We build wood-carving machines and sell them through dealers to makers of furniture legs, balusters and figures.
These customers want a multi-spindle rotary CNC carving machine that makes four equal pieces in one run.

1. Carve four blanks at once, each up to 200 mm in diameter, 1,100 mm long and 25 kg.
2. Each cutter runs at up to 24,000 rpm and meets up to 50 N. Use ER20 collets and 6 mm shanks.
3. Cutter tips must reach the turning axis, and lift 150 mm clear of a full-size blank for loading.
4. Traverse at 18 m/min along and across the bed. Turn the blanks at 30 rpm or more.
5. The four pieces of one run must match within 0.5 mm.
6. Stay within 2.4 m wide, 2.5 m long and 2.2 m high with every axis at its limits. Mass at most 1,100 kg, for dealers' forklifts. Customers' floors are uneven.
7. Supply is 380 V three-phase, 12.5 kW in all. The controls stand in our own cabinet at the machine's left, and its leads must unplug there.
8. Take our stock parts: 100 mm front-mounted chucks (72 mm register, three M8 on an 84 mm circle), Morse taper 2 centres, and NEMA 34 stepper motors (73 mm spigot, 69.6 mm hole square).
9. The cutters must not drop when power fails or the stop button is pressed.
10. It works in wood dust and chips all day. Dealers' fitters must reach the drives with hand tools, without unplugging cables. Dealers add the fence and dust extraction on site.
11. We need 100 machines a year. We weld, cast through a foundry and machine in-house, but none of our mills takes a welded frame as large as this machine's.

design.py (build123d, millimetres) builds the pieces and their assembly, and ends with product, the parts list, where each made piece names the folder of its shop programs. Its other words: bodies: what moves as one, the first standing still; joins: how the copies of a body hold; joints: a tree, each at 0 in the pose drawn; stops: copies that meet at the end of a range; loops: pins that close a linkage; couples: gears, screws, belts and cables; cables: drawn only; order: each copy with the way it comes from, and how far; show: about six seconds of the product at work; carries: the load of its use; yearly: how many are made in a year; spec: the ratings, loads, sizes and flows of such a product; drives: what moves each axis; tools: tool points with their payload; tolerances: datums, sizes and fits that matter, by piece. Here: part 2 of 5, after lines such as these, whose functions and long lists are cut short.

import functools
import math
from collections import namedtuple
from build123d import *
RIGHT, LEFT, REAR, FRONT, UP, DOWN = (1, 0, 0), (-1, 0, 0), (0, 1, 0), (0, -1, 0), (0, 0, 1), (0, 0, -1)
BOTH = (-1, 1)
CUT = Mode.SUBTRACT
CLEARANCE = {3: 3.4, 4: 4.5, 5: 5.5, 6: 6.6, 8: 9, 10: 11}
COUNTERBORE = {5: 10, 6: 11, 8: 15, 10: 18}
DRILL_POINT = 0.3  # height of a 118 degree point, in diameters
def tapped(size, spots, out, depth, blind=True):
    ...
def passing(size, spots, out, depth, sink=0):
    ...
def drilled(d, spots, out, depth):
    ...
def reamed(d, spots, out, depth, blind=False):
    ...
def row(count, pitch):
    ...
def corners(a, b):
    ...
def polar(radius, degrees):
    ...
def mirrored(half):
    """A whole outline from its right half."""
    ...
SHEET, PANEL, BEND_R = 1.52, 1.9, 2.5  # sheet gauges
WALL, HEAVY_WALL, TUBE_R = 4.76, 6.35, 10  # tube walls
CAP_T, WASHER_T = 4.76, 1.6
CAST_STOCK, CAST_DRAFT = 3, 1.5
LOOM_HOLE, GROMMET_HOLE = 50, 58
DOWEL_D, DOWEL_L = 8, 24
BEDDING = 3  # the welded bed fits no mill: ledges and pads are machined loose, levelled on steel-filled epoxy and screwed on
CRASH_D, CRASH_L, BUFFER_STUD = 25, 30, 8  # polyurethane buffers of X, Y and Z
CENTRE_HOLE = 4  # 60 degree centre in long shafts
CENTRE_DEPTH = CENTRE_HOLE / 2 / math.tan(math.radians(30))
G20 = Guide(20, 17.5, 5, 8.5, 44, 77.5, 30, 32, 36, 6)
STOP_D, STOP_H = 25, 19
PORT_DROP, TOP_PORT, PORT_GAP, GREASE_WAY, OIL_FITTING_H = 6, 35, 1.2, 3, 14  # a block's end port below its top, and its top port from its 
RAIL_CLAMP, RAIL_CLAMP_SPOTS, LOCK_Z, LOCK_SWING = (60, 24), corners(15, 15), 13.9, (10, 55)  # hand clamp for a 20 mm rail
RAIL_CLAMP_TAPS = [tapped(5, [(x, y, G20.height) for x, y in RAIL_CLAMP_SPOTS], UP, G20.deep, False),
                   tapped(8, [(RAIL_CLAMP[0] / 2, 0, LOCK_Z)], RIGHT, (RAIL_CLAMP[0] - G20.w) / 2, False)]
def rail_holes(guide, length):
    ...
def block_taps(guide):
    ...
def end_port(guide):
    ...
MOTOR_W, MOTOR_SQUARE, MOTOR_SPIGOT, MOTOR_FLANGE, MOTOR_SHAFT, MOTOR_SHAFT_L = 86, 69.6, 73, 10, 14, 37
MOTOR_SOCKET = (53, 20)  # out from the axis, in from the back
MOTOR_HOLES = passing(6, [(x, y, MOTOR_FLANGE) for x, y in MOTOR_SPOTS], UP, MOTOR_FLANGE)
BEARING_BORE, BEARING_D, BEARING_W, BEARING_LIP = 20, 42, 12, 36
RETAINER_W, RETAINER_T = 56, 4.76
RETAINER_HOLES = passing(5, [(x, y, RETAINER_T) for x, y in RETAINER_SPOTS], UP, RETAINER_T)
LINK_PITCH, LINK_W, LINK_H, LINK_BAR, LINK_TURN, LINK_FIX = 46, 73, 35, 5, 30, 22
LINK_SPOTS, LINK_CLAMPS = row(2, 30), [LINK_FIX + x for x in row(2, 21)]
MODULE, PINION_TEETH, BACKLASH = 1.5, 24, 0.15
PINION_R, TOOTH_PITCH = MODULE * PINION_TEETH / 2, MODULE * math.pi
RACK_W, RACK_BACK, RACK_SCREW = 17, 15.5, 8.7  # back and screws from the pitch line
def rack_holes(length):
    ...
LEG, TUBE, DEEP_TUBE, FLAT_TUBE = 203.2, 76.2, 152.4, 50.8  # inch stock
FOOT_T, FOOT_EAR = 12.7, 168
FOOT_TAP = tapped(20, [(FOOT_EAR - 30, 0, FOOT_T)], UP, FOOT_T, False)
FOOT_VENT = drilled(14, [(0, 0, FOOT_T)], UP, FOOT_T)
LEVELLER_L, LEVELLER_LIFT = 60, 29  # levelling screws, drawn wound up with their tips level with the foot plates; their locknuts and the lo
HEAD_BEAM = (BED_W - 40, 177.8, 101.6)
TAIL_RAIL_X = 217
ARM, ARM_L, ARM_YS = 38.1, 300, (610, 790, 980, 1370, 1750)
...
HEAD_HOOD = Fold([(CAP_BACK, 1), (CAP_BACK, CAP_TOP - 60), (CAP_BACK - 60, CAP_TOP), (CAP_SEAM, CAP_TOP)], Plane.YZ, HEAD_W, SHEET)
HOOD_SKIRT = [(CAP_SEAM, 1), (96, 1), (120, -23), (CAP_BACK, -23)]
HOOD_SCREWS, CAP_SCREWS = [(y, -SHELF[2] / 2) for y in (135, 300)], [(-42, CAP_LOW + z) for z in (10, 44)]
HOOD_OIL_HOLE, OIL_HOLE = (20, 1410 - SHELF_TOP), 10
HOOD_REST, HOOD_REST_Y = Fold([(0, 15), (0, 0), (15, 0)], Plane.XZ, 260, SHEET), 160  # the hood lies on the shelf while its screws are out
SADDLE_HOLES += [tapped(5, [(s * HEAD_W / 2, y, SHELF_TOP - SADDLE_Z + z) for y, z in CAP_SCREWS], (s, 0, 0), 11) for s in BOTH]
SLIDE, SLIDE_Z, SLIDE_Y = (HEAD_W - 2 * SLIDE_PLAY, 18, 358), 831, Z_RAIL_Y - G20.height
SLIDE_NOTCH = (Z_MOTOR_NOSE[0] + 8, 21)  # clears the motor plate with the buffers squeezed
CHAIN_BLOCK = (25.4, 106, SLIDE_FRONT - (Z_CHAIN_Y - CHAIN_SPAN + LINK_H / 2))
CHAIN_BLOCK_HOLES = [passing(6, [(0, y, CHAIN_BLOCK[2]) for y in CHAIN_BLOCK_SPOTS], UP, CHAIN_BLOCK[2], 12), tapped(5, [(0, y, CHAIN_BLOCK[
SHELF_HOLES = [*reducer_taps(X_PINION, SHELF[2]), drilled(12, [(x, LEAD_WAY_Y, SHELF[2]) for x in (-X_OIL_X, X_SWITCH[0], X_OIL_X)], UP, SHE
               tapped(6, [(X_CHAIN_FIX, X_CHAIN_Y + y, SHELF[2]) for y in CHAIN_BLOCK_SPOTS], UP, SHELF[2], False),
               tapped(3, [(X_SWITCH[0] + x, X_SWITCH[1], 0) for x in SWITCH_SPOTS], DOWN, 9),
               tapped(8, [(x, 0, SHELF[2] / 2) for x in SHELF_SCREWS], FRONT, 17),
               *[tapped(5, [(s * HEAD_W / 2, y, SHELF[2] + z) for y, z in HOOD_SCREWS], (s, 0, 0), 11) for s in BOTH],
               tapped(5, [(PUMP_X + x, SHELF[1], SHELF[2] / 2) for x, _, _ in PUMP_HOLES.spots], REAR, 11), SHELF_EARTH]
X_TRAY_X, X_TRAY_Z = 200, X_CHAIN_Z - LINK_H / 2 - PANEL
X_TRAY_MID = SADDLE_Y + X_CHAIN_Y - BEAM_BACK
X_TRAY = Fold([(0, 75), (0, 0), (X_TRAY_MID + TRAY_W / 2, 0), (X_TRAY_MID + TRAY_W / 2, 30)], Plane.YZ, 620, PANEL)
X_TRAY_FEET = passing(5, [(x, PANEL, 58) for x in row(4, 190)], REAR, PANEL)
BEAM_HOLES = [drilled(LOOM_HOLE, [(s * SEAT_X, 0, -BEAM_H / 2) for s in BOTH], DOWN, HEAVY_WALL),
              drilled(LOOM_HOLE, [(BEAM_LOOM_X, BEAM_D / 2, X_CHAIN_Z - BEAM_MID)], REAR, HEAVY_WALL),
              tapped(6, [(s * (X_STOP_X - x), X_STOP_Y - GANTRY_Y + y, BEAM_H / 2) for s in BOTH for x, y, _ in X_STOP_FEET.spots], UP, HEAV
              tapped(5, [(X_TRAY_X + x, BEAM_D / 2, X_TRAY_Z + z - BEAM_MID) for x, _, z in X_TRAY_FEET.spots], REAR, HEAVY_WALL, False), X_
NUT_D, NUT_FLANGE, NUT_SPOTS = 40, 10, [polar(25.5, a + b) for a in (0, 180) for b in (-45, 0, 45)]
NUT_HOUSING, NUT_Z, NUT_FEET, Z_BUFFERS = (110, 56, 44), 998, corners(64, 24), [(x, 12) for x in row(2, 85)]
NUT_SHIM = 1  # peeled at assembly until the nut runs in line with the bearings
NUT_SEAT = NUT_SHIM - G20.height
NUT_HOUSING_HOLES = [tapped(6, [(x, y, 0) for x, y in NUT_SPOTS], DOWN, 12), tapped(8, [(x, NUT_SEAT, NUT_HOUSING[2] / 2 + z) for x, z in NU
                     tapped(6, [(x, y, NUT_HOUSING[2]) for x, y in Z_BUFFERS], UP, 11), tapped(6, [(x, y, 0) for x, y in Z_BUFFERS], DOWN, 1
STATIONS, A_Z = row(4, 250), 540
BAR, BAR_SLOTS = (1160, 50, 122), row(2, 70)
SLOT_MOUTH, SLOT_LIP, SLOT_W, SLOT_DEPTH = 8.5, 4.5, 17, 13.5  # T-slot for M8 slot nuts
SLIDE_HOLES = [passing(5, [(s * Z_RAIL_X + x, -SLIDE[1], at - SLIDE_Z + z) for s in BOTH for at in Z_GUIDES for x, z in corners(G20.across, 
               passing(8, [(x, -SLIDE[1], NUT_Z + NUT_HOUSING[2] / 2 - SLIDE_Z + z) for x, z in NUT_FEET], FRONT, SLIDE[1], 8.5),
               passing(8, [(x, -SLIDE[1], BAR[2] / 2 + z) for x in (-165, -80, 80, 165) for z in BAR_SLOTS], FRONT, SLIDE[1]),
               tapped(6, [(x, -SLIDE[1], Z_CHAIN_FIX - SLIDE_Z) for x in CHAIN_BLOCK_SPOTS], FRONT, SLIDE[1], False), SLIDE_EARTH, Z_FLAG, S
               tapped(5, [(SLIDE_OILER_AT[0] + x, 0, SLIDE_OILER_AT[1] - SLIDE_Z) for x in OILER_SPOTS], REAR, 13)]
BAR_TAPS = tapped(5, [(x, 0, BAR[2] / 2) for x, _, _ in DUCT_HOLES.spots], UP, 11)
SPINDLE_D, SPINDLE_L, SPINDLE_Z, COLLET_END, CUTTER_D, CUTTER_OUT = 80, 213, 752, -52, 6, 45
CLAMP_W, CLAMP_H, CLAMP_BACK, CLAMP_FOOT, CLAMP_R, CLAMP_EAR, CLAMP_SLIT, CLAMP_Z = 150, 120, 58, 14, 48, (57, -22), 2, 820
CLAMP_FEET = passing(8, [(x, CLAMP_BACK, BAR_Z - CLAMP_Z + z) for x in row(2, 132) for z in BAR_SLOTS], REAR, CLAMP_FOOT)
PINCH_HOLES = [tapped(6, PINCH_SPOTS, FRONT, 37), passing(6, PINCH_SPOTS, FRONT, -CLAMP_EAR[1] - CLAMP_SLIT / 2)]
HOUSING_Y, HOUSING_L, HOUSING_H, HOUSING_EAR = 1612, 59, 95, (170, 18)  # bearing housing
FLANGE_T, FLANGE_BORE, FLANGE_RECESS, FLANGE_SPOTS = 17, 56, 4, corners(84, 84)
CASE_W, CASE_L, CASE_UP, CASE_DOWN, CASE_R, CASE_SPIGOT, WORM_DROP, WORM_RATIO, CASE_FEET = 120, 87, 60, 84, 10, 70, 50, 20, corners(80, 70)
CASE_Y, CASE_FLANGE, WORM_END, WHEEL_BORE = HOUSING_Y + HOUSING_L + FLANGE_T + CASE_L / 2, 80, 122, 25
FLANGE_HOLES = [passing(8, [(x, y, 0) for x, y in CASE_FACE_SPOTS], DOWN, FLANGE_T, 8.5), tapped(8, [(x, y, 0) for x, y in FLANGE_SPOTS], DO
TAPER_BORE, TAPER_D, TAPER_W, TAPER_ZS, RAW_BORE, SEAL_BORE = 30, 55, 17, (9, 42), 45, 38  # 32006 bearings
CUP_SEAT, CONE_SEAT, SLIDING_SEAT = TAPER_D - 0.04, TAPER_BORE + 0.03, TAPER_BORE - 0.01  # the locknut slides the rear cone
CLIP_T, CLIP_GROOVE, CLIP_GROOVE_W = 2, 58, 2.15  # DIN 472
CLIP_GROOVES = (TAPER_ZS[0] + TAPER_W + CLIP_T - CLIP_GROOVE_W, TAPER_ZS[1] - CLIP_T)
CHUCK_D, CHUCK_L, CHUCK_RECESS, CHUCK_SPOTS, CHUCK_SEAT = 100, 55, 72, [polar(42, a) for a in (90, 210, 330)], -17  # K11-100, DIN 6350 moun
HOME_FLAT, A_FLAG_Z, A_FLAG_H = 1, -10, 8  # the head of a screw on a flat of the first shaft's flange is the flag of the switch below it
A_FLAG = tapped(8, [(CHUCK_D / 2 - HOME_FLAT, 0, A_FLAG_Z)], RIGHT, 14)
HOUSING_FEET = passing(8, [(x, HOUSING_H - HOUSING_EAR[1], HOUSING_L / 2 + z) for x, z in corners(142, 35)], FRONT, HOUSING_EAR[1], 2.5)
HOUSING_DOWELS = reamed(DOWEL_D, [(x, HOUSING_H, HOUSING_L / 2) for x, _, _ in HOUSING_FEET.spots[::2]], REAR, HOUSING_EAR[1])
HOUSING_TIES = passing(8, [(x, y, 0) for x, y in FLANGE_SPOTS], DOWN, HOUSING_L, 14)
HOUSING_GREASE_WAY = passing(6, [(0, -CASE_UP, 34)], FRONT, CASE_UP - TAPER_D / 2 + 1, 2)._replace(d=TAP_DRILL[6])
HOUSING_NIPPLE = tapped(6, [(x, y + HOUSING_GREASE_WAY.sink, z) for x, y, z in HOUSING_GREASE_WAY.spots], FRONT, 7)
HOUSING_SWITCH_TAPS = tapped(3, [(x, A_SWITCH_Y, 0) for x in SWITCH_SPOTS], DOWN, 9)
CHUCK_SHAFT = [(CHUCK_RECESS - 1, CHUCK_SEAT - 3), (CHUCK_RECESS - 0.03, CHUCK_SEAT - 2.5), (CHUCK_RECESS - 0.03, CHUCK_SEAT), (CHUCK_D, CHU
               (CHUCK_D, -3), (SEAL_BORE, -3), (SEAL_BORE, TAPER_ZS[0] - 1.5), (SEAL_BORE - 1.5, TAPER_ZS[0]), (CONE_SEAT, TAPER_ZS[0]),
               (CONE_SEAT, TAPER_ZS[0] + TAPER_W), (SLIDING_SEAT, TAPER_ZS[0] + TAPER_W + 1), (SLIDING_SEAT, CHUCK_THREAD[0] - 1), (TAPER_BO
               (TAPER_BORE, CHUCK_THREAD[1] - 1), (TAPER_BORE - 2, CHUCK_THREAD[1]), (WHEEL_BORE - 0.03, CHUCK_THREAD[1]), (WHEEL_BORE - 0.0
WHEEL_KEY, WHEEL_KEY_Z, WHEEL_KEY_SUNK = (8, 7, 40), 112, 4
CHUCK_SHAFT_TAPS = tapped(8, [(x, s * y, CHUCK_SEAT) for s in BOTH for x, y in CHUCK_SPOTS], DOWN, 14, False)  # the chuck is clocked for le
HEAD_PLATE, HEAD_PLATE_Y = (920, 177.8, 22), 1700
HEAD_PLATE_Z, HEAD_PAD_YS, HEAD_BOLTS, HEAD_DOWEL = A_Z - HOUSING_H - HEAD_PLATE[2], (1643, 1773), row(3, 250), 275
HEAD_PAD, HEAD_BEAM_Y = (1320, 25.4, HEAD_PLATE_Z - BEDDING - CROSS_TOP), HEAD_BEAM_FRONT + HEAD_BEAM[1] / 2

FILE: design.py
HEAD_PAD_HOLES = [passing(6, [(x, 0, HEAD_PAD[2]) for x in row(6, 250)], UP, HEAD_PAD[2], PAD_SINK),
                  reamed(DOWEL_D, [(HEAD_DOWEL, 0, HEAD_PAD[2])], UP, HEAD_PAD[2]), tapped(10, [(x, 0, HEAD_PAD[2]) for x in HEAD_BOLTS], UP, HEAD_PAD[2], False)]
HEAD_BEAM_TAPS = tapped(6, [(x, y - HEAD_BEAM_Y, HEAD_BEAM[2] / 2) for y in HEAD_PAD_YS for x, _, _ in HEAD_PAD_HOLES[0].spots], UP, HEAVY_WALL, False)


def under_stations(holes):
    return [(s + x, HOUSING_Y - HEAD_PLATE_Y + z, HEAD_PLATE[2]) for s in STATIONS for x, _, z in holes.spots]


HEAD_PLATE_HOLES = [passing(10, [(x, y - HEAD_PLATE_Y, HEAD_PLATE[2]) for y in HEAD_PAD_YS for x in HEAD_BOLTS], UP, HEAD_PLATE[2], 13),
                    reamed(DOWEL_D, [(-s * HEAD_DOWEL, y - HEAD_PLATE_Y, HEAD_PLATE[2]) for s, y in zip(BOTH, HEAD_PAD_YS)] + under_stations(HOUSING_DOWELS), UP, HEAD_PLATE[2]),
                    tapped(8, under_stations(HOUSING_FEET), UP, HEAD_PLATE[2], False)]

# ---------------------------------------------------------------- tailstocks; turned pieces have z = 0 at the body's handwheel end, +z toward the chuck

TAIL_PLATE, TAIL_Y, TAIL_BLOCK_SPAN = (1070, 177.8, 16), 1379, 80
RAIL_CLAMP_SPAN, TAIL_TONGUE = 184, (40, 216)  # four clamps of 1200 N; the carriage lock takes a harder thrust of the quills
TAIL_PLATE_Z = TAIL_RAIL_Z + G20.height
TAIL_TOP = TAIL_PLATE_Z + TAIL_PLATE[2]
TAIL_RANGE = [TAIL_RAIL_Y + y - TAIL_Y - s * (RAIL_CLAMP_SPAN + RAIL_CLAMP[1] + STOP_D) / 2 for s, y in zip(BOTH, TAIL_STOP_SPOTS)]
# The carriage lock is a screw in the plate that reaches into a drilled bar on the bed; the holes go through, so that chips fall out
CARRIAGE_LOCK, CARRIAGE_LOCK_L, CARRIAGE_LOCK_Y, CARRIAGE_LOCK_TURNS = 16, 35, -60, 8
LOCK_BAR_L, LOCK_BAR_PITCH = 1340, 25
TUBES["Lock bar"] = Tube("Y", (ARM, LOCK_BAR_L, ARM), WALL)
LOCK_BAR_HOLES = drilled(17.5, [(0, TAIL_Y + CARRIAGE_LOCK_Y - LOCK_BAR_PITCH * k - LOCK_BAR_L / 2, ARM / 2) for k in range(50)], UP, ARM)
BODY_Y, BODY_L, BODY_W, BODY_FOOT, BARREL_R, CENTRE_H = 1292, 130, 102, 14, 24, A_Z - TAIL_TOP
BODY_SPOTS = [(x, BODY_L / 2 + y) for x, y in corners(82, 95)]
BODY_DOWELS = reamed(DOWEL_D, [(x, BODY_L / 2 + math.copysign(22, x), 0) for x, _ in BODY_SPOTS[::2]], DOWN, BODY_FOOT)  # reamed with the centre in line with its chuck
TAIL_PLATE_HOLES = [passing(5, [(at + x, along + y, TAIL_PLATE[2]) for span, spots in ((TAIL_BLOCK_SPAN, corners(G20.across, G20.along)), (RAIL_CLAMP_SPAN, RAIL_CLAMP_SPOTS))
                                for at, along in corners(2 * TAIL_RAIL_X, span) for x, y in spots], UP, TAIL_PLATE[2], 5.4),
                    tapped(8, [(s + x, BODY_Y - TAIL_Y + y, TAIL_PLATE[2]) for s in STATIONS for x, y in BODY_SPOTS], UP, TAIL_PLATE[2], False),
                    reamed(DOWEL_D, [(s + x, BODY_Y - TAIL_Y + y, TAIL_PLATE[2]) for s in STATIONS for x, y, _ in BODY_DOWELS.spots], UP, TAIL_PLATE[2]),
                    tapped(CARRIAGE_LOCK, [(0, CARRIAGE_LOCK_Y, TAIL_PLATE[2])], UP, TAIL_PLATE[2], False)]
QUILL_D, QUILL_Z, QUILL_TRAVEL, QUILL_NUT, QUILL_KEY_Z, QUILL_LOCK_Z = 25, (13, 145), 50, 24, 80, 112
KEYWAY_W, KEYWAY_FLOOR, EJECT = 5.6, 10, 3  # wound back so far past its travel, the quill has its centre pushed out by the feed screw
KEYWAY_Z, KEYWAY_L = QUILL_KEY_Z + (EJECT - QUILL_TRAVEL) / 2, QUILL_TRAVEL + EJECT + KEYWAY_W
FEED = 12  # M12 left hand: clockwise advances the quill
MORSE_D, MORSE_TAPER, MORSE_L, MORSE_RELIEF = 17.78, 0.05, 64, 15.5  # Morse taper 2, DIN 228; the shank's small end lies free in the relief
END_CAP_T, END_CAP_SPOTS = 8, [polar(18, a) for a in (90, 210, 330)]
BODY_FEET = passing(8, [(x, y, BODY_FOOT) for x, y in BODY_SPOTS], UP, BODY_FOOT, 1.5)
BODY_HOLES = [tapped(4, [(x, 0, CENTRE_H - y) for x, y in END_CAP_SPOTS], FRONT, 10),
              tapped(8, [(0, QUILL_KEY_Z, CENTRE_H + BARREL_R)], UP, 13, False), tapped(8, [(BARREL_R + 0.2, QUILL_LOCK_Z, CENTRE_H)], RIGHT, 13, False)]
END_CAP_HOLES = passing(4, [(x, y, -END_CAP_T) for x, y in END_CAP_SPOTS], DOWN, END_CAP_T)
JOURNAL = 10
END_CAP = [(45, -END_CAP_T), (46, 0.5 - END_CAP_T), (46, 0), (QUILL_D - 0.05, 0), (QUILL_D - 0.05, 2.5), (QUILL_D - 1, 3)]
QUILL_OUT = [(QUILL_D - 1.6, QUILL_Z[0]), (QUILL_D - 0.04, QUILL_Z[0] + 0.8), (QUILL_D - 0.04, QUILL_Z[1] - 0.8), (QUILL_D - 1.6, QUILL_Z[1])]
QUILL_IN = [(MORSE_D, QUILL_Z[1]), (MORSE_RELIEF, QUILL_Z[1] - (MORSE_D - MORSE_RELIEF) / MORSE_TAPER), (MORSE_RELIEF, QUILL_Z[0] + QUILL_NUT), (FEED, QUILL_Z[0] + QUILL_NUT), (FEED, QUILL_Z[0])]
FEED_END, WHEEL_HUB, WHEEL_FLAT = QUILL_Z[1] - MORSE_L, (-28, -END_CAP_T - 0.2), 4
FEED_SCREW = [(JOURNAL - 1, WHEEL_HUB[0]), (JOURNAL - 0.05, WHEEL_HUB[0] + 0.5), (JOURNAL - 0.05, 3), (18, 3),
              (18, 9), (9.5, 9), (9.5, 13), (FEED, 13), (FEED, FEED_END - 1.2), (FEED - 2.4, FEED_END)]
WHEEL_D, WHEEL_SCREW_Z, WHEEL_FLAT_W = 84, -16, 10
WHEEL_TAP = tapped(6, [(0, -12, WHEEL_SCREW_Z)], FRONT, 8.2, False)


# ================================================================ features, used inside a BuildPart

def slab(x, y, z, mode=Mode.ADD):
    """A block; each of x, y, z is a span, or a size about 0."""
    spans = [sorted(v) if isinstance(v, (tuple, list)) else (-v / 2, v / 2) for v in (x, y, z)]
    with Locations(tuple((a + b) / 2 for a, b in spans)):
        Box(*(b - a for a, b in spans), mode=mode)


def rod(d, start, end, at=(0, 0, 0), way=UP, mode=Mode.ADD):
    with Locations(Plane(at, z_dir=way).offset((start + end) / 2)):
        Cylinder(d / 2, abs(end - start), mode=mode)


def turned(outline, at=(0, 0, 0), way=UP, mode=Mode.ADD):
    frame = Plane(at, z_dir=way)
    with BuildSketch(Plane(at, x_dir=frame.x_dir, z_dir=-frame.y_dir)) as section:
        add(outlined([(d / 2, z) for d, z in outline]))
    revolve(section.sketch, Axis(at, way), mode=mode)


def outlined(points, radius=0):
    """A sketch of one outline, its corners rounded."""
    area = sum(a[0] * b[1] - b[0] * a[1] for a, b in zip(points, [*points[1:], points[0]]))
    with BuildSketch() as shape:
        Polygon(*(points if area > 0 else points[::-1]), align=None)
        if radius:
            fillet(shape.vertices(), radius)
    return shape.sketch


def oblong(w, h, radius=0):
    return outlined(mirrored([(w / 2, -h / 2), (w / 2, h / 2)]), radius)


def hexagon(across_flats):
    return outlined([polar(across_flats / math.sqrt(3), 60 * k) for k in range(6)])


def prism(sketch, start, end, plane=Plane.XY, mode=Mode.ADD, taper=0):
    extrude(plane.offset(start) * sketch, end - start, dir=plane.z_dir, taper=taper, mode=mode)


def drill(*tables):
    for h in tables:
        outline = [(h.d, 0), (h.d, -h.depth), (0, -h.depth - DRILL_POINT * h.d * h.blind), (0, 0)]
        if h.sink:
            outline = [(COUNTERBORE[h.size], 0), (COUNTERBORE[h.size], -h.sink), (h.d, -h.sink), *outline[1:]]
        elif h.thread_depth and h.blind:
            outline = [(h.size, 0), (h.size, -h.thread_depth), (h.d, -h.thread_depth), *outline[1:]]
        elif h.thread_depth:
            outline = [(h.size, 0), (h.size, -h.depth), *outline[2:]]
        tool = round_piece(outline)
        with Locations(*[Plane(spot, z_dir=h.out) for spot in h.spots]):
            add(tool, mode=CUT)


def bore(d, depth, at, out, lead=0.5):
    """A seat with a lead-in."""
    turned([(0, 0), (d + 2 * lead, 0), (d, -lead), (d, -depth), (0, -depth)], at, out, CUT)


def slots(spots, w, length, start, end, plane=Plane.XY, mode=CUT):
    """Round-ended slots along the plane's y."""
    with BuildSketch() as shape:
        with Locations(*spots):
            SlotOverall(length, w, rotation=90)
    prism(shape.sketch, start, end, plane, mode)


def fold(f):
    """Sheet bent along parallel lines."""
    line = [Vector(*p) for p in f.line]
    ways = [(b - a).normalized() for a, b in zip(line, line[1:])]
    lefts = [Vector(-w.Y, w.X) for w in ways]
    inner = [p + (a + b) * (f.t / (1 + a.dot(b))) for p, a, b in zip(line, [lefts[0], *lefts], [*lefts, lefts[-1]])]
    with BuildSketch() as section:
        add(outlined([(p.X, p.Y) for p in line + inner[::-1]]))
        for p, q, a, b in zip(line[1:], inner[1:], ways, ways[1:]):
            for corner, radius in zip((q, p) if a.cross(b).Z > 0 else (p, q), (BEND_R, BEND_R + f.t)):
                fillet(section.vertices().sort_by_distance(corner)[0], radius)
    prism(section.sketch, -f.width / 2, f.width / 2, f.plane)


# ================================================================ families of pieces

def round_piece(outline, *holes):
    with BuildPart() as piece:
        turned(outline)
        drill(*holes)
    return piece.part


def ring(inside, outside, length):
    return round_piece([(inside, 0), (outside, 0), (outside, length), (inside, length)])


def tube(name, *holes):
    axis, size, wall = TUBES[name]
    k = "XYZ".index(axis)
    length, w, h = size[k], size[(k + 1) % 3], size[(k + 2) % 3]
    with BuildPart() as piece:
        with BuildSketch((Plane.YZ, Plane.ZX, Plane.XY)[k]):
            RectangleRounded(w, h, TUBE_R)
            RectangleRounded(w - 2 * wall, h - 2 * wall, TUBE_R - wall, mode=CUT)
        extrude(amount=length / 2, both=True)
        drill(*holes)
    return piece.part


def flat_bar(size, *holes):
    with BuildPart() as piece:
        slab(size[0], size[1], (0, size[2]))
        drill(*holes)
    return piece.part


def plate(sketch, t, *holes):
    with BuildPart() as piece:
        prism(sketch, 0, t)
        drill(*holes)
    return piece.part


def folded(f, *holes):
    with BuildPart() as piece:
        fold(f)
        drill(*holes)
    return piece.part


# ================================================================ made pieces: bed

def make_leg():
    return tube("Leg", LEG_TAPS)


def make_leg_cap():
    return plate(oblong(LEG, LEG, TUBE_R), CAP_T)


def make_foot_plate():
    half = [(-LEG / 2, LEG / 2), (LEG / 2 + 14, LEG / 2), (FOOT_EAR, 40)]
    return plate(outlined([*half, *[(x, -y) for x, y in reversed(half)]], TUBE_R), FOOT_T, FOOT_TAP, FOOT_VENT)


def make_side_beam():
    return tube("Side beam", SIDE_BEAM_TAPS)


def make_side_tie():
    return tube("Side tie")


def make_side_post():
    return tube("Side post")


def make_end_beam():
    return tube("End beam")


def make_front_tie():
    return tube("Front tie")


def make_middle_beam():
    return tube("Middle beam")


def make_middle_tie():
    return tube("Middle tie")


def make_middle_post():
    return tube("Middle post")


def make_headstock_beam():
    return tube("Headstock beam", HEAD_BEAM_TAPS)


def make_rail_bearer():
    return tube("Rail bearer", BEARER_TAPS)


def make_tray_arm():
    return tube("Tray arm", ARM_TAPS, ARM_EARTH)


def make_lock_bar():
    return tube("Lock bar", LOCK_BAR_HOLES)


def make_front_panel():
    return plate(oblong(*PANELS["Front panel"]), PANEL)


def make_short_side_panel():
    return plate(oblong(*PANELS["Short side panel"]), PANEL)


def make_long_side_panel():
    return plate(oblong(*PANELS["Long side panel"]), PANEL)


def make_rail_ledge():
    with BuildPart() as ledge:
        slab(LEDGE[0], LEDGE[1], (0, LEDGE[2]))
        slab((REBATE_X - LEDGE_X, LEDGE[0] / 2), LEDGE[1], (0, REBATE_Z - LEDGE_Z), CUT)
        drill(*LEDGE_HOLES)
    return ledge.part


def make_y_stop():
    return flat_bar(Y_STOP, Y_STOP_FEET, Y_STOP_TAP)


def make_tail_rail_pad():
    return flat_bar(TAIL_PAD, *TAIL_PAD_HOLES)


def make_headstock_pad():
    return flat_bar(HEAD_PAD, *HEAD_PAD_HOLES)


def make_y_chain_tray():
    return folded(Y_TRAY, passing(5, [(x, CHAINS["Y"].position.Y + LINK_FIX - TRAY_MID, PANEL) for x in LINK_SPOTS], UP, PANEL))


def socket_cut_out(socket, wall):
    """The window and screw holes in a sheet whose outside is that plane."""
    prism(oblong(*socket.window, 2), -SHEET, 0, wall, CUT)
    drill(passing(4, [wall.from_local_coords((x, y)) for x, y, _ in socket.holes.spots], wall.z_dir, SHEET))


def make_connector_box():
    with BuildPart() as box:
        fold(BOX)
        for s, x in zip(BOTH, (SOCKET_X, ENTRY_X)):
            socket_cut_out(B10, Plane((x, s * BOX_L / 2, BOX_H / 2), x_dir=RIGHT, z_dir=(0, s, 0)))
        drill(BOX_FEET,
              drilled(SIGNAL_D + 0.4, [(SIGNAL_X, -BOX_L / 2, BOX_H / 2)], FRONT, SHEET),
              drilled(CLINCH_D, [(x, y, BOX_H) for x, y in LID_SPOTS], UP, SHEET),
              drilled(STANDOFF_D, [(BOARD_AT[0] + x, BOARD_AT[1] + y, SHEET) for x, y in BOARD_SPOTS], UP, SHEET),
              passing(5, [(EARTH_X, y, SHEET) for _, y, _ in EARTH_FEET.spots], UP, SHEET))
    return box.part


def make_box_side():
    return plate(oblong(BOX_L, BOX_H, BEND_R + SHEET), SHEET)


def make_box_socket_side():
    with BuildPart() as side:
        add(make_box_side())
        socket_cut_out(B16, Plane((-SPINDLE_SOCKET_Y, 0, SHEET), x_dir=RIGHT, z_dir=UP))
    return side.part


def make_water_bracket():
    return flat_bar(WATER_BRACKET, WATER_HOLES)


def make_box_lid():
    return folded(LID, LID_HOLES)


def make_junction_board():
    return flat_bar(BOARD, BOARD_HOLES)


# ================================================================ made pieces: reducer

def make_reducer_plate():
    with BuildPart() as piece:
        slab(REDUCER_W, REDUCER_Y, (0, REDUCER_T))
        bore(CARTRIDGE_D, REDUCER_T, (0, 0, REDUCER_T), UP)
        slots(REDUCER_SPOTS, CLEARANCE[8], CLEARANCE[8] + SLOT_PLAY, 0, REDUCER_T)
        drill(*REDUCER_HOLES)
    return piece.part


def make_motor_bridge():
    with BuildPart() as piece:
        prism(outlined(BRIDGE_SECTION), -MOTOR_W / 2, MOTOR_W / 2, Plane.XZ)
        bore(MOTOR_SPIGOT, BRIDGE_TOP, (0, 0, BRIDGE_H), UP)
        slots(BRIDGE_SPOTS, CLEARANCE[6], CLEARANCE[6] + SLOT_PLAY, 0, BRIDGE_FOOT)
        drill(BRIDGE_TAPS)
    return piece.part


def make_mesh_block():
    return flat_bar(MESH_BLOCK, MESH_FEET, MESH_DRAW)


def make_bearing_cartridge():
    return round_piece(CARTRIDGE_OUT + CARTRIDGE_IN, CARTRIDGE_HOLES)


def make_bearing_retainer():
    return plate(oblong(RETAINER_W, RETAINER_W, 5), RETAINER_T, RETAINER_HOLES, drilled(BEARING_LIP, [(0, 0, RETAINER_T)], UP, RETAINER_T))


def make_inner_spacer():
    return ring(*INNER_SPACER, SPACER_L)


def make_outer_spacer():
    return ring(*OUTER_SPACER, SPACER_L)


def make_pinion_shaft():
    with BuildPart() as shaft:
        turned([(0, SHAFT_ENDS[0]), *PINION_SHAFT, (0, SHAFT_ENDS[1])])
        for z, length in (PINION_KEY, PULLEY_KEY):
            slots([(0, z)], KEY, length, SEAT_D / 2 - KEY_SUNK, PINION_SEAT / 2, Plane.YZ)  # DIN 6885 keyway
        drill(*PINION_SHAFT_TAPS)
    return shaft.part


# ================================================================ made pieces: gantry

@functools.cache
def upright_casting():
    """As poured: a web with a reducer pad, and a top flange on two sloping ribs."""
    (knee_x, knee_y), (shoulder_x, shoulder_y) = UPRIGHT_KNEE, UPRIGHT_SHOULDER
    end, under = UPRIGHT_HALF + CAST_STOCK, UPRIGHT_TOP - UPRIGHT_FLANGE
    slope = (shoulder_x - knee_x) / (knee_y - shoulder_y)
    rib_inside = [(knee_x + slope * (knee_y - y) - RIB_T * math.hypot(1, slope), y) for y in (shoulder_y - 20, under)]
    with BuildPart() as pocket:
        for z in (WEB_T, UPRIGHT_OUT + 1):
            with BuildSketch(Plane.XY.offset(z)):
                add(outlined(mirrored(rib_inside)))
                offset(amount=(z - UPRIGHT_OUT / 2) * math.tan(math.radians(2)), kind=Kind.INTERSECTION)
        loft(ruled=True)
        fillet(pocket.edges().filter_by_position(Axis.Z, 0, UPRIGHT_OUT), 6)
    with BuildPart() as casting:
        prism(outlined(mirrored([UPRIGHT_APRON, (end, UPRIGHT_HIP), (end, shoulder_y), UPRIGHT_SHOULDER, UPRIGHT_KNEE, (knee_x, UPRIGHT_TOP + 2 * CAST_STOCK - 0.5)])), 0, UPRIGHT_OUT, taper=CAST_DRAFT)
        prism(outlined([(UPRIGHT_APRON[1], WEB_T), (shoulder_y + 2, WEB_T), (under - 14, UPRIGHT_OUT), (UPRIGHT_APRON[1], UPRIGHT_OUT)]), -end, end, Plane.YZ, CUT)
        add(pocket.part, mode=CUT)
        prism(outlined(mirrored([(REDUCER_W / 2 + 3, PAD_Y[0]), (REDUCER_W / 2 + 3, PAD_Y[1])])), WEB_T, PAD_T + CAST_STOCK, taper=20)
        fillet(casting.edges(Select.LAST).filter_by_position(Axis.Z, WEB_T - 0.1, WEB_T + 0.1), 2.5)
        turned([(0, 0), (CARTRIDGE_ROOM, 0), (CARTRIDGE_ROOM + 2, PAD_T + CAST_STOCK), (0, PAD_T + CAST_STOCK)], mode=CUT)
    return casting.part


def make_upright():
    with BuildPart() as upright:
        add(upright_casting())
        slab(2 * UPRIGHT_HALF, (UPRIGHT_APRON[1] - 1, UPRIGHT_TOP), (0, UPRIGHT_OUT), Mode.INTERSECT)
        slab(REDUCER_W + 6, PAD_Y, (PAD_T, PAD_T + CAST_STOCK), CUT)
        slab(2 * UPRIGHT_HALF, GROOVE_Y, (0, GROOVE), CUT)  # its upper shoulder stands on the foot bar
        slab(2 * UPRIGHT_HALF, STRIKER[1] + GROOVE_PLAY, (0, GROOVE), CUT)
        drill(*UPRIGHT_HOLES)
    return upright.part


def make_foot_bar():
    return flat_bar(FOOT_BAR, *FOOT_BAR_HOLES, GREASE_TAPS, GREASE_WAYS)


def make_y_striker():
    return flat_bar(STRIKER, STRIKER_FEET)


def make_gantry_beam():
    return tube("Gantry beam", *BEAM_HOLES)


def make_beam_cap():
    return plate(oblong(BEAM_D, BEAM_H, TUBE_R), CAP_T)


def make_beam_seat():
    return plate(oblong(*SEAT[:2], 4), SEAT[2], *SEAT_HOLES, drilled(LOOM_HOLE, [(0, 0, SEAT[2])], UP, SEAT[2]))


def make_x_rail_pad():
    return flat_bar(X_PAD, X_PAD_TAPS)


def make_x_rack_pad():
    return flat_bar(RACK_PAD, RACK_PAD_TAPS)


def make_x_stop():
    with BuildPart() as stop:
        slab((0, X_STOP[0]), X_STOP[1], (0, X_STOP_T))
        slab((0, X_STOP_T), X_STOP[1], (0, X_STOP[2]))
        drill(X_STOP_FEET, X_STOP_TAP)
    return stop.part


def make_x_chain_tray():
    return folded(X_TRAY, X_TRAY_FEET, passing(5, [(CHAINS["X"].position.X + LINK_FIX - X_TRAY_X, X_TRAY_MID + y, PANEL) for y in LINK_SPOTS], UP, PANEL))


def make_drive_cover():
    with BuildPart() as cover:
        fold(DRIVE_COVER)
        slab(2 * SHROUD_LINE[0][0], (COVER_TOP - SHEET, COVER_TOP), (0, SHROUD_OUT), CUT)
        drill(drilled(CLINCH_D, PAN_HOLES.spots, FRONT, 2 * SHEET))
    return cover.part


def make_drive_pan():
    return folded(DRIVE_PAN, PAN_HOLES, drilled(GROMMET_HOLE, [(COVER_LOOM[0], COVER_WAIST, COVER_LOOM[1])], FRONT, SHEET))


def make_drive_cover_end():
    return plate(outlined(COVER_LINE, BEND_R + SHEET), SHEET, passing(5, [(y, z, SHEET) for y, z in COVER_SCREWS], UP, SHEET))


def make_shroud_side():
    return plate(outlined(mirrored(SHROUD_LINE)), SHEET, passing(5, [(x, y, SHEET) for x, y in SHROUD_SCREWS], UP, SHEET))


def make_shroud_cheek():
    return folded(SHROUD_CHEEK)


def make_y_chain_bracket():
    return folded(Y_BRACKET, Y_BRACKET_HOLES)


# ================================================================ made pieces: saddle and slide

def saddle_section():
    """As extruded, with stock on the back and the rail seats."""
    pad = Z_BLOCK[0] / 2 + 6
    ribs = [p for x in SADDLE_RIBS for p in ((x - 4, -SADDLE_WEB), (x - 3, -SADDLE_PAD - 1), (x + 3, -SADDLE_PAD - 1), (x + 4, -SADDLE_WEB))]
    with BuildSketch() as section:
        add(outlined(mirrored([(pad, -SADDLE_PAD - GROOVE), (pad + 1, -SADDLE_WEB), *ribs, (SEAT_FROM, -SADDLE_WEB), (SEAT_FROM, -SADDLE_SEAT - SKIM), (HEAD_W / 2, -SADDLE_SEAT - SKIM), (HEAD_W / 2, SKIM)])))
        with Locations(*[(s * (SEAT_FROM + HEAD_W / 2) / 2, -21) for s in BOTH]):
            RectangleRounded(33, 20, 4, mode=CUT)
    return section.sketch

def make_saddle():
    with BuildPart() as saddle:
        prism(saddle_section(), 0, SADDLE_H)
        slab(HEAD_W, (-SADDLE_SEAT, 0), (0, SADDLE_H), Mode.INTERSECT)
        slab(Z_BLOCK[0] + GROOVE_PLAY, (-SADDLE_PAD - GROOVE, -SADDLE_PAD), (0, SADDLE_H), CUT)  # lines up both bearing blocks
        drill(*SADDLE_HOLES)
    return saddle.part


def make_shelf():
    with BuildPart() as shelf:
        slab(SHELF[0], (0, SHELF[1]), (0, SHELF[2]))
        rod(CARTRIDGE_ROOM, 0, SHELF[2], (0, X_PINION, 0), mode=CUT)
        bore(LOOM_HOLE, SHELF[2], (SHELF_LOOM, X_CHAIN_Y, SHELF[2]), UP)
        drill(*SHELF_HOLES)
    return shelf.part


def make_z_bearing_block():
    with BuildPart() as block:
        slab(Z_BLOCK[0], (Z_AXIS - Z_BLOCK[1], Z_AXIS), (0, Z_BLOCK[2]))
        bore(BEARING_D, Z_BLOCK[2] - Z_POCKET, (0, 0, Z_BLOCK[2]), UP)
        rod(BEARING_LIP, 0, Z_POCKET, mode=CUT)
        drill(*Z_BLOCK_HOLES)
    return block.part


def make_z_motor_plate():
    (w, depth, t), (nose, root) = Z_MOTOR_PLATE, Z_MOTOR_NOSE
    with BuildPart() as piece:
        prism(outlined(mirrored([(nose / 2, -depth), (nose / 2, -root), (w / 2, -root), (w / 2, 0)]), 3), 0, t)
        bore(MOTOR_SPIGOT, Z_MOTOR_PLATE[2], (0, Z_SCREW_Y - SADDLE_Y, Z_MOTOR_PLATE[2]), UP)
        drill(*Z_MOTOR_HOLES)
    return piece.part


def make_chain_post():
    return plate(Pos(0, POST[1] / 2) * oblong(*POST[:2], 4), POST[2], POST_FEET, POST_HOLES)


def make_chain_block():
    return flat_bar(CHAIN_BLOCK, *CHAIN_BLOCK_HOLES)


def make_head_cap():
    return folded(HEAD_CAP)


def make_head_cap_side():
    return plate(outlined([*HEAD_CAP.line, (CAP_SEAM - 1, CAP_LOW)], BEND_R + SHEET), SHEET, passing(5, [(y, z, SHEET) for y, z in CAP_SCREWS], UP, SHEET))


def make_head_hood():
    with BuildPart() as hood:
        fold(HEAD_HOOD)
        prism(oblong(LINK_W, 2 * (POST[2] + LINK_H + 4), 4), CAP_TOP - SHEET, CAP_TOP, mode=CUT)
    return hood.part


def make_head_hood_side():
    return plate(outlined(HEAD_HOOD.line[1:] + HOOD_SKIRT, BEND_R + SHEET), SHEET,
                 passing(5, [(y, z, SHEET) for y, z in HOOD_SCREWS], UP, SHEET), drilled(OIL_HOLE, [(*HOOD_OIL_HOLE, SHEET)], UP, SHEET))


def make_hood_rest():
    return folded(HOOD_REST)


def make_slide_plate():
    (w, t, h), (notch, deep) = SLIDE, SLIDE_NOTCH
    with BuildPart() as piece:
        prism(outlined(mirrored([(w / 2, 0), (w / 2, h), (notch / 2, h), (notch / 2, h - deep)]), 5), 0, t, Plane.XZ)
        drill(*SLIDE_HOLES)
    return piece.part


def make_nut_housing():
    with BuildPart() as housing:
        slab(NUT_HOUSING[0], (NUT_SEAT, NUT_SEAT + NUT_HOUSING[1]), (0, NUT_HOUSING[2]))
        bore(NUT_D, NUT_HOUSING[2], (0, 0, 0), DOWN)
        drill(*NUT_HOUSING_HOLES)
    return housing.part


def crossbar_section():
    with BuildSketch() as section:
        RectangleRounded(BAR[1], BAR[2], 2)
        RectangleRounded(BAR[1] - 14, 40, 4, mode=CUT)
        with Locations(*[(0, z + math.copysign(1, z)) for z in BAR_SLOTS]):
            RectangleRounded(11, 19, 3, mode=CUT)
        with Locations(*[(s * (BAR[1] - SLOT_LIP) / 2, z) for s in BOTH for z in BAR_SLOTS]):
            Rectangle(SLOT_LIP, SLOT_MOUTH, mode=CUT)
        with Locations(*[(s * (BAR[1] - SLOT_LIP - SLOT_DEPTH) / 2, z) for s in BOTH for z in BAR_SLOTS]):
            RectangleRounded(SLOT_DEPTH - SLOT_LIP, SLOT_W, 0.5, mode=CUT)
    return section.sketch


def make_spindle_crossbar():
    with BuildPart() as bar:
        prism(crossbar_section(), -BAR[0] / 2, BAR[0] / 2, Plane.YZ)
        drill(BAR_TAPS)
    return bar.part


def clamp_section():
    """As extruded, with stock in the bore."""
    foot = CLAMP_BACK - CLAMP_FOOT
    with BuildSketch() as section:
        add(outlined([(0, CLAMP_EAR[1]), CLAMP_EAR, (CLAMP_EAR[0], foot), (CLAMP_W / 2, foot), (CLAMP_W / 2, CLAMP_BACK), (-CLAMP_W / 2, CLAMP_BACK),
                      (-CLAMP_W / 2, foot), (4 - CLAMP_R, foot), (4 - CLAMP_R, 0)], 2))
        Circle(CLAMP_R)
        Circle(SPINDLE_D / 2 - 0.8, mode=CUT)
    return section.sketch


def make_spindle_clamp():
    with BuildPart() as clamp:
        prism(clamp_section(), 0, CLAMP_H)
        bore(SPINDLE_D, CLAMP_H, (0, 0, CLAMP_H), UP)
        slab((0, CLAMP_EAR[0]), CLAMP_SLIT, (0, CLAMP_H), CUT)
        drill(CLAMP_FEET, *PINCH_HOLES)
    return clamp.part


# ================================================================ made pieces: headstock and tailstocks

def make_headstock_plate():
    return flat_bar(HEAD_PLATE, *HEAD_PLATE_HOLES)


@functools.cache
def housing_casting():
    """As poured, with stock on both faces, under the foot and in the bore."""
    ear_x, ear_y, length = HOUSING_EAR[0] / 2, HOUSING_H - HOUSING_EAR[1], HOUSING_L + 2 * CAST_STOCK
    drawn_in = length * math.tan(math.radians(CAST_DRAFT))
    with BuildPart() as casting:
        with BuildSketch(Plane.XY.offset(-CAST_STOCK)) as section:
            add(outlined(mirrored([(CASE_W / 2, -CASE_UP), (CASE_W / 2, ear_y), (ear_x, ear_y), (ear_x, HOUSING_H + CAST_STOCK + drawn_in)])))
            fillet(section.vertices().group_by(Axis.Y)[0], CASE_R)
            fillet(section.vertices().filter_by_position(Axis.Y, ear_y - 1, ear_y + 1), 3)
        extrude(amount=length, taper=CAST_DRAFT)
        turned([(0, 0), (RAW_BORE, 0), (RAW_BORE + 2 * drawn_in, length), (0, length)], (0, 0, -CAST_STOCK), mode=CUT)
    return casting.part


def make_bearing_housing():
    with BuildPart() as housing:
        add(housing_casting())
        slab(2 * HOUSING_EAR[0], (-2 * CASE_UP, HOUSING_H), (0, HOUSING_L), Mode.INTERSECT)
        bore(CUP_SEAT, HOUSING_L, (0, 0, HOUSING_L), UP)
        bore(CUP_SEAT, 1, (0, 0, 0), DOWN)
        for z in CLIP_GROOVES:
            rod(CLIP_GROOVE, z, z + CLIP_GROOVE_W, mode=CUT)
        drill(HOUSING_FEET, HOUSING_DOWELS, HOUSING_TIES, HOUSING_GREASE_WAY, HOUSING_NIPPLE, HOUSING_SWITCH_TAPS)
    return housing.part


def make_gearbox_flange():
    with BuildPart() as flange:
        prism(oblong(CASE_W, CASE_W, CASE_R), 0, FLANGE_T)
        rod(FLANGE_BORE, 0, FLANGE_T, mode=CUT)
        bore(CASE_SPIGOT, FLANGE_RECESS, (0, 0, FLANGE_T), UP)
        drill(*FLANGE_HOLES)
    return flange.part


def make_chuck_shaft():
    with BuildPart() as shaft:
        turned([(0, CHUCK_SHAFT[0][1]), *CHUCK_SHAFT, (CENTRE_HOLE, CHUCK_SHAFT[-1][1]), (0, CHUCK_SHAFT[-1][1] - CENTRE_DEPTH)])
        slots([(0, WHEEL_KEY_Z)], WHEEL_KEY[0], WHEEL_KEY[2], WHEEL_BORE / 2 - WHEEL_KEY_SUNK, WHEEL_BORE / 2, Plane.YZ)  # DIN 6885 keyway
        slab((CHUCK_D / 2 - HOME_FLAT, CHUCK_D / 2), CHUCK_D, (CHUCK_SEAT, 0), CUT)
        drill(CHUCK_SHAFT_TAPS, A_FLAG)
    return shaft.part


def make_tailstock_plate():
    with BuildPart() as piece:
        with BuildSketch() as outline:
            Rectangle(*TAIL_PLATE[:2])
            with GridLocations(2 * TAIL_RAIL_X, 0, 2, 1):
                Rectangle(*TAIL_TONGUE)
            fillet(outline.vertices(), 4)
        extrude(amount=TAIL_PLATE[2])
        drill(*TAIL_PLATE_HOLES)
    return piece.part


@functools.cache
def tailstock_casting():
    """As poured, with stock under the foot and on both ends."""
    lean = math.tan(math.radians(CAST_DRAFT))
    flank = (polar(BARREL_R, CAST_DRAFT)[0], CENTRE_H + polar(BARREL_R, CAST_DRAFT)[1])
    root = (flank[0] + lean * (flank[1] - BODY_FOOT), BODY_FOOT)
    top, reach = CENTRE_H + BARREL_R + 1, CAST_STOCK + 1.5
    with BuildPart() as casting:
        with BuildSketch(Plane.XZ.offset(reach)) as section:
            with BuildLine():
                Polyline(*mirrored([flank, root, (BODY_W / 2 - lean * BODY_FOOT, BODY_FOOT), (BODY_W / 2 + lean * CAST_STOCK, -CAST_STOCK)]))
                ThreePointArc((-flank[0], flank[1]), (0, CENTRE_H + BARREL_R), flank)
            make_face()
            fillet([v for v in section.vertices() if abs(abs(v.X) - root[0]) < 0.01], 6)
        extrude(amount=BODY_L + 2 * reach, dir=REAR)
        drawn_in = lean * (top + CAST_STOCK)
        prism(outlined([(-reach, -CAST_STOCK), (BODY_L + reach, -CAST_STOCK), (BODY_L + reach - drawn_in, top), (drawn_in - reach, top)]), -BODY_W, BODY_W, Plane.YZ, Mode.INTERSECT)
    return casting.part


def make_tailstock_body():
    with BuildPart() as body:
        add(tailstock_casting())
        slab(2 * BODY_W, (0, BODY_L), (0, 2 * CENTRE_H), Mode.INTERSECT)
        bore(QUILL_D, BODY_L, (0, 0, CENTRE_H), FRONT)
        drill(BODY_FEET, BODY_DOWELS, *BODY_HOLES)
    return body.part


def make_quill():
    with BuildPart() as quill:
        turned(QUILL_OUT + QUILL_IN)
        slots([(0, KEYWAY_Z)], KEYWAY_W, KEYWAY_L, KEYWAY_FLOOR, QUILL_D / 2, Plane.XZ)  # its ends stop the travel
    return quill.part


def make_feed_screw():
    with BuildPart() as screw:
        turned([(0, WHEEL_HUB[0]), *FEED_SCREW, (CENTRE_HOLE, FEED_END), (0, FEED_END - CENTRE_DEPTH)])
        slab(JOURNAL, (-JOURNAL, -WHEEL_FLAT), (WHEEL_SCREW_Z - WHEEL_FLAT_W / 2, WHEEL_SCREW_Z + WHEEL_FLAT_W / 2), CUT)
    return screw.part


def make_tailstock_cap():
    return round_piece([(JOURNAL, END_CAP[0][1]), *END_CAP, (JOURNAL + 1, END_CAP[-1][1]), (JOURNAL, END_CAP[-1][1] - 0.5)], END_CAP_HOLES)


# ================================================================ bought pieces

CAP_HEADS = {3: (5.5, 2.5), 4: (7, 3), 5: (8.5, 4), 6: (10, 5), 8: (13, 6), 10: (16, 8)}  # ISO 4762: head, key
BUTTON_HEADS = {5: (9.5, 2.75, 3), 6: (10.5, 3.3, 4)}  # ISO 7380: head, height, key
NUTS = {4: (7, 3.2), 5: (8, 4.7), 8: (13, 6.8)}  # ISO 4032: flats, height


@functools.cache
def cap_screw(d, length):
    head, key = CAP_HEADS[d]
    with BuildPart() as screw:
        turned([(0, -length), (d, -length), (d, 0), (head, 0), (head, d), (0, d)])
        prism(hexagon(key), 0.45 * d, d, mode=CUT)
    return screw.part


@functools.cache
def button_screw(d, length):
    head, high, key = BUTTON_HEADS[d]
    with BuildPart() as screw:
        turned([(0, -length), (d, -length), (d, 0), (head, 0), (head, 0.3 * high), (0.52 * head, high), (0, high)])
        prism(hexagon(key), 0.4 * high, high, mode=CUT)
    return screw.part


@functools.cache
def set_screw(d, length, tip, tip_l):
    with BuildPart() as screw:
        turned([(0, -length), (tip, -length), (tip, tip_l - length), (d, tip_l - length), (d, 0), (0, 0)])
        prism(hexagon(d / 2), -d / 2, 0, mode=CUT)
    return screw.part


@functools.cache
def nut(d):
    return plate(hexagon(NUTS[d][0]), NUTS[d][1], drilled(d, [(0, 0, 0)], DOWN, NUTS[d][1]))


def levelling_screw():
    with BuildPart() as screw:
        rod(20, -LEVELLER_L, 0)
        prism(hexagon(30), 0, 12.5)
    return screw.part


def clinch_nut():
    return round_piece([(5, -0.9), (CLINCH_D, -0.9), (CLINCH_D, 0), (8.7, 0), (8.7, 2), (5, 2)])


def nylon_insert_nut():
    with BuildPart() as piece:
        add(nut(5))
        add(ring(5, 7.6, 6.2))
    return piece.part


def buffer(d, length):
    return round_piece([(0, -BUFFER_STUD), (6, -BUFFER_STUD), (6, 0), (d, 0), (d, length), (0, length)])


def bedding(w, length, screw, spots):
    return flat_bar((w, length, BEDDING), passing(screw, [(x, y, BEDDING) for x, y, *_ in spots], UP, BEDDING))


def nut_shim():
    return flat_bar((NUT_HOUSING[0], NUT_HOUSING[2], NUT_SHIM), passing(8, [(x, y, NUT_SHIM) for x, y in NUT_FEET], UP, NUT_SHIM))


def o_ring(inside, cord):
    with BuildPart() as seal:
        Torus((inside + cord) / 2, cord / 2)
    return seal.part


def dowel():
    return round_piece([(0, 0), (DOWEL_D - 1.6, 0), (DOWEL_D, 0.8), (DOWEL_D, DOWEL_L - 0.8), (DOWEL_D - 1.6, DOWEL_L), (0, DOWEL_L)])


def parallel_key(w, h, length):
    with BuildPart() as key:
        slots([(0, 0)], w, length, 0, h, Plane.YZ, Mode.ADD)
    return key.part


def locknut(d, nose, outside, length):
    with BuildPart() as piece:
        turned([(d, 0), (nose, 0), (nose, 1), (outside, 3), (outside, length), (d, length)])
        with PolarLocations(outside / 2, 4):
            Box(4, 5, 2 * length, mode=CUT)
    return piece.part


def circlip():
    with BuildPart() as clip:
        add(ring(48, CLIP_GROOVE, CLIP_T))
        slab((0, CLIP_GROOVE), 14, (0, CLIP_T), CUT)
    return clip.part


def rail_section(guide, play=0):
    w, h = guide.w / 2 + play, guide.h + play
    return outlined(mirrored([(w, 0), (w, 0.25 * guide.h), (w - 3, 0.4 * guide.h), (w - 3, 0.55 * guide.h), (w, 0.7 * guide.h), (w, h - 2), (w - 2, h)]))


def guide_rail(guide, length):
    with BuildPart() as rail:
        prism(rail_section(guide), -length / 2, length / 2, Plane.XZ)
        drill(rail_holes(guide, length))
    return rail.part


def guide_block(guide, fed_from=None):
    """Its lubrication port is in the +y end cap; the other ports are plugged."""
    with BuildPart() as block:
        slab(guide.block_w, 0.68 * guide.block_l, (5, guide.height))
        slab(guide.block_w - 2, guide.block_l, (5, guide.height - 1))  # end caps with wipers
        prism(rail_section(guide, 0.05), -guide.block_l / 2, guide.block_l / 2, Plane.XZ, CUT)
        drill(block_taps(guide))
        if fed_from == "end":
            drill(end_port(guide))
        if fed_from == "top":
            drill(*[drilled(d, [(0, TOP_PORT, guide.height)], UP, depth) for d, depth in ((6.6, PORT_GAP), (2.5, 8))])
    return block.part


def rail_clamp():
    with BuildPart() as clamp:
        slab(*RAIL_CLAMP, (5, G20.height))
        slab(G20.w + 0.1, RAIL_CLAMP[1], (0, G20.h + 0.5), CUT)
        drill(*RAIL_CLAMP_TAPS)
    return clamp.part


def rack(length):
    """Teeth toward -y, the pitch line on y = 0 and a gap at x = 0."""
    half, lean = TOOTH_PITCH / 4 + BACKLASH / 2, math.tan(math.radians(20))
    gap = [(-half - lean * MODULE, -MODULE), (-half + lean * 1.25 * MODULE, 1.25 * MODULE)]
    teeth = [(at + x, y) for at in row(2 * int(length / 2 / TOOTH_PITCH - 0.5) + 1, TOOTH_PITCH) for x, y in mirrored(gap)]
    return plate(outlined([(-length / 2, RACK_BACK), (-length / 2, -MODULE), *teeth, (length / 2, -MODULE), (length / 2, RACK_BACK)]), RACK_W, rack_holes(length))


def keyed_bore(d, key, start, end):
    turned([(0, start), (d + 1, start), (d, start + 0.5), (d, end - 0.5), (d + 1, end), (0, end)], mode=CUT)
    slab((0, d / 2 + 2.3), key, (start, end), CUT)


def pinion():
    base = PINION_R * math.cos(math.radians(20))
    involute = lambda r: math.degrees(math.tan(math.acos(min(base / r, 1))) - math.acos(min(base / r, 1)))
    flank = [(r, 90 / PINION_TEETH + involute(PINION_R) - involute(r)) for r in (PINION_R + k * MODULE for k in (-1.25, -0.6, 0, 0.5, 1))]
    tooth = [(r, -a) for r, a in flank] + flank[::-1]
    with BuildPart() as gear:
        prism(outlined([polar(r, a + 360 * k / PINION_TEETH) for k in range(PINION_TEETH) for r, a in tooth]), *PINION_Z)
        keyed_bore(SEAT_D, KEY, *PINION_Z)
    return gear.part


def pulley_d(teeth):
    return teeth * BELT_PITCH / math.pi - BELT_T


def toothed_rim(teeth):
    r, step = pulley_d(teeth) / 2, 360 / teeth
    prism(outlined([polar(r - deep, step * (k + part)) for k in range(teeth) for deep, part in ((0, -0.2), (0, 0.2), (2, 0.35), (2, 0.65))]), BELT_Z - 0.5, BELT_Z + BELT_W + 0.5)
    for z in (BELT_Z - 2, BELT_Z + BELT_W + 0.5):
        rod(2 * r + 6, z, z + 1.5)


def large_pulley():
    rim = pulley_d(WHEEL_TEETH) - 18
    with BuildPart() as pulley:
        toothed_rim(WHEEL_TEETH)
        rod(25, *PULLEY_Z)
        turned([(40, BELT_Z + 8), (rim, BELT_Z + 8), (rim, PULLEY_Z[1]), (40, PULLEY_Z[1])], mode=CUT)
        keyed_bore(SEAT_D, KEY, *PULLEY_Z)
    return pulley.part


def motor_pulley():
    with BuildPart() as pulley:
        toothed_rim(MOTOR_TEETH)
        rod(30, BELT_Z + BELT_W + 2, PULLEY_HUB_END)
        keyed_bore(MOTOR_SHAFT, KEY, BELT_Z - 2, PULLEY_HUB_END)
        drill(PULLEY_TAP)
    return pulley.part


def belt():
    # Its teeth aren't drawn
    lean = math.degrees(math.asin((pulley_d(WHEEL_TEETH) - pulley_d(MOTOR_TEETH)) / 2 / BELT_CENTRES))
    with BuildPart() as piece:
        with BuildSketch(Plane.XY.offset(BELT_Z)):
            for more, mode in ((BELT_T, Mode.ADD), (0, CUT)):
                large, small = pulley_d(WHEEL_TEETH) / 2 + more, pulley_d(MOTOR_TEETH) / 2 + more
                (ax, ay), (bx, by) = polar(large, lean), polar(small, lean)
                with BuildLine():
                    ThreePointArc((-ax, ay), (0, -large), (ax, ay))
                    Line((ax, ay), (bx, BELT_CENTRES + by))
                    ThreePointArc((bx, BELT_CENTRES + by), (0, BELT_CENTRES + small), (-bx, BELT_CENTRES + by))
                    Line((-bx, BELT_CENTRES + by), (-ax, ay))
                make_face(mode=mode)
        extrude(amount=BELT_W)
    return piece.part


def stepper(length):
    """Its face on z = 0, the body toward +z, the socket on the +x side."""
    with BuildPart() as motor:
        prism(oblong(MOTOR_W, MOTOR_W, 5), 0, length)
        with BuildSketch(Plane.XY.offset(MOTOR_FLANGE)):
            with Locations(*corners(MOTOR_W, MOTOR_W)):
                RectangleRounded(29, 29, 6)
        extrude(amount=length, mode=CUT)
        rod(MOTOR_SPIGOT - 0.04, -2, 0)
        slab((MOTOR_W / 2, MOTOR_SOCKET[0]), 22, (length - MOTOR_SOCKET[1] - 9, length - MOTOR_SOCKET[1] + 9))
        turned([(0, -2), (MOTOR_SHAFT + 0.1, -2), (MOTOR_SHAFT + 0.1, 14), (54.6, 14), (54.6, length - 14), (0, length - 14)], mode=CUT)
        drill(MOTOR_HOLES)
    return motor.part


def stepper_rotor(length):
    with BuildPart() as rotor:
        turned([(0, -MOTOR_SHAFT_L), (MOTOR_SHAFT, -MOTOR_SHAFT_L), (MOTOR_SHAFT, 14.1), (54, 14.1), (54, length - 14.1), (0, length - 14.1)])
        slab((0, MOTOR_SHAFT / 2 + 2), KEY, (2 - MOTOR_SHAFT_L, -12))
    return rotor.part


def coupling(d):
    """Two clamp hubs on keyed 14 mm bores."""
    with BuildPart() as piece:
        turned([(0, -23), (d, -23), (d, -4), (d - 4, -4), (d - 4, 4), (d, 4), (d, 23), (0, 23)])
        keyed_bore(MOTOR_SHAFT, KEY, -23, 23)
        for z in row(2, 28):
            rod(7, 6, d, (-d / 3, 0, z), REAR, CUT)
    return piece.part
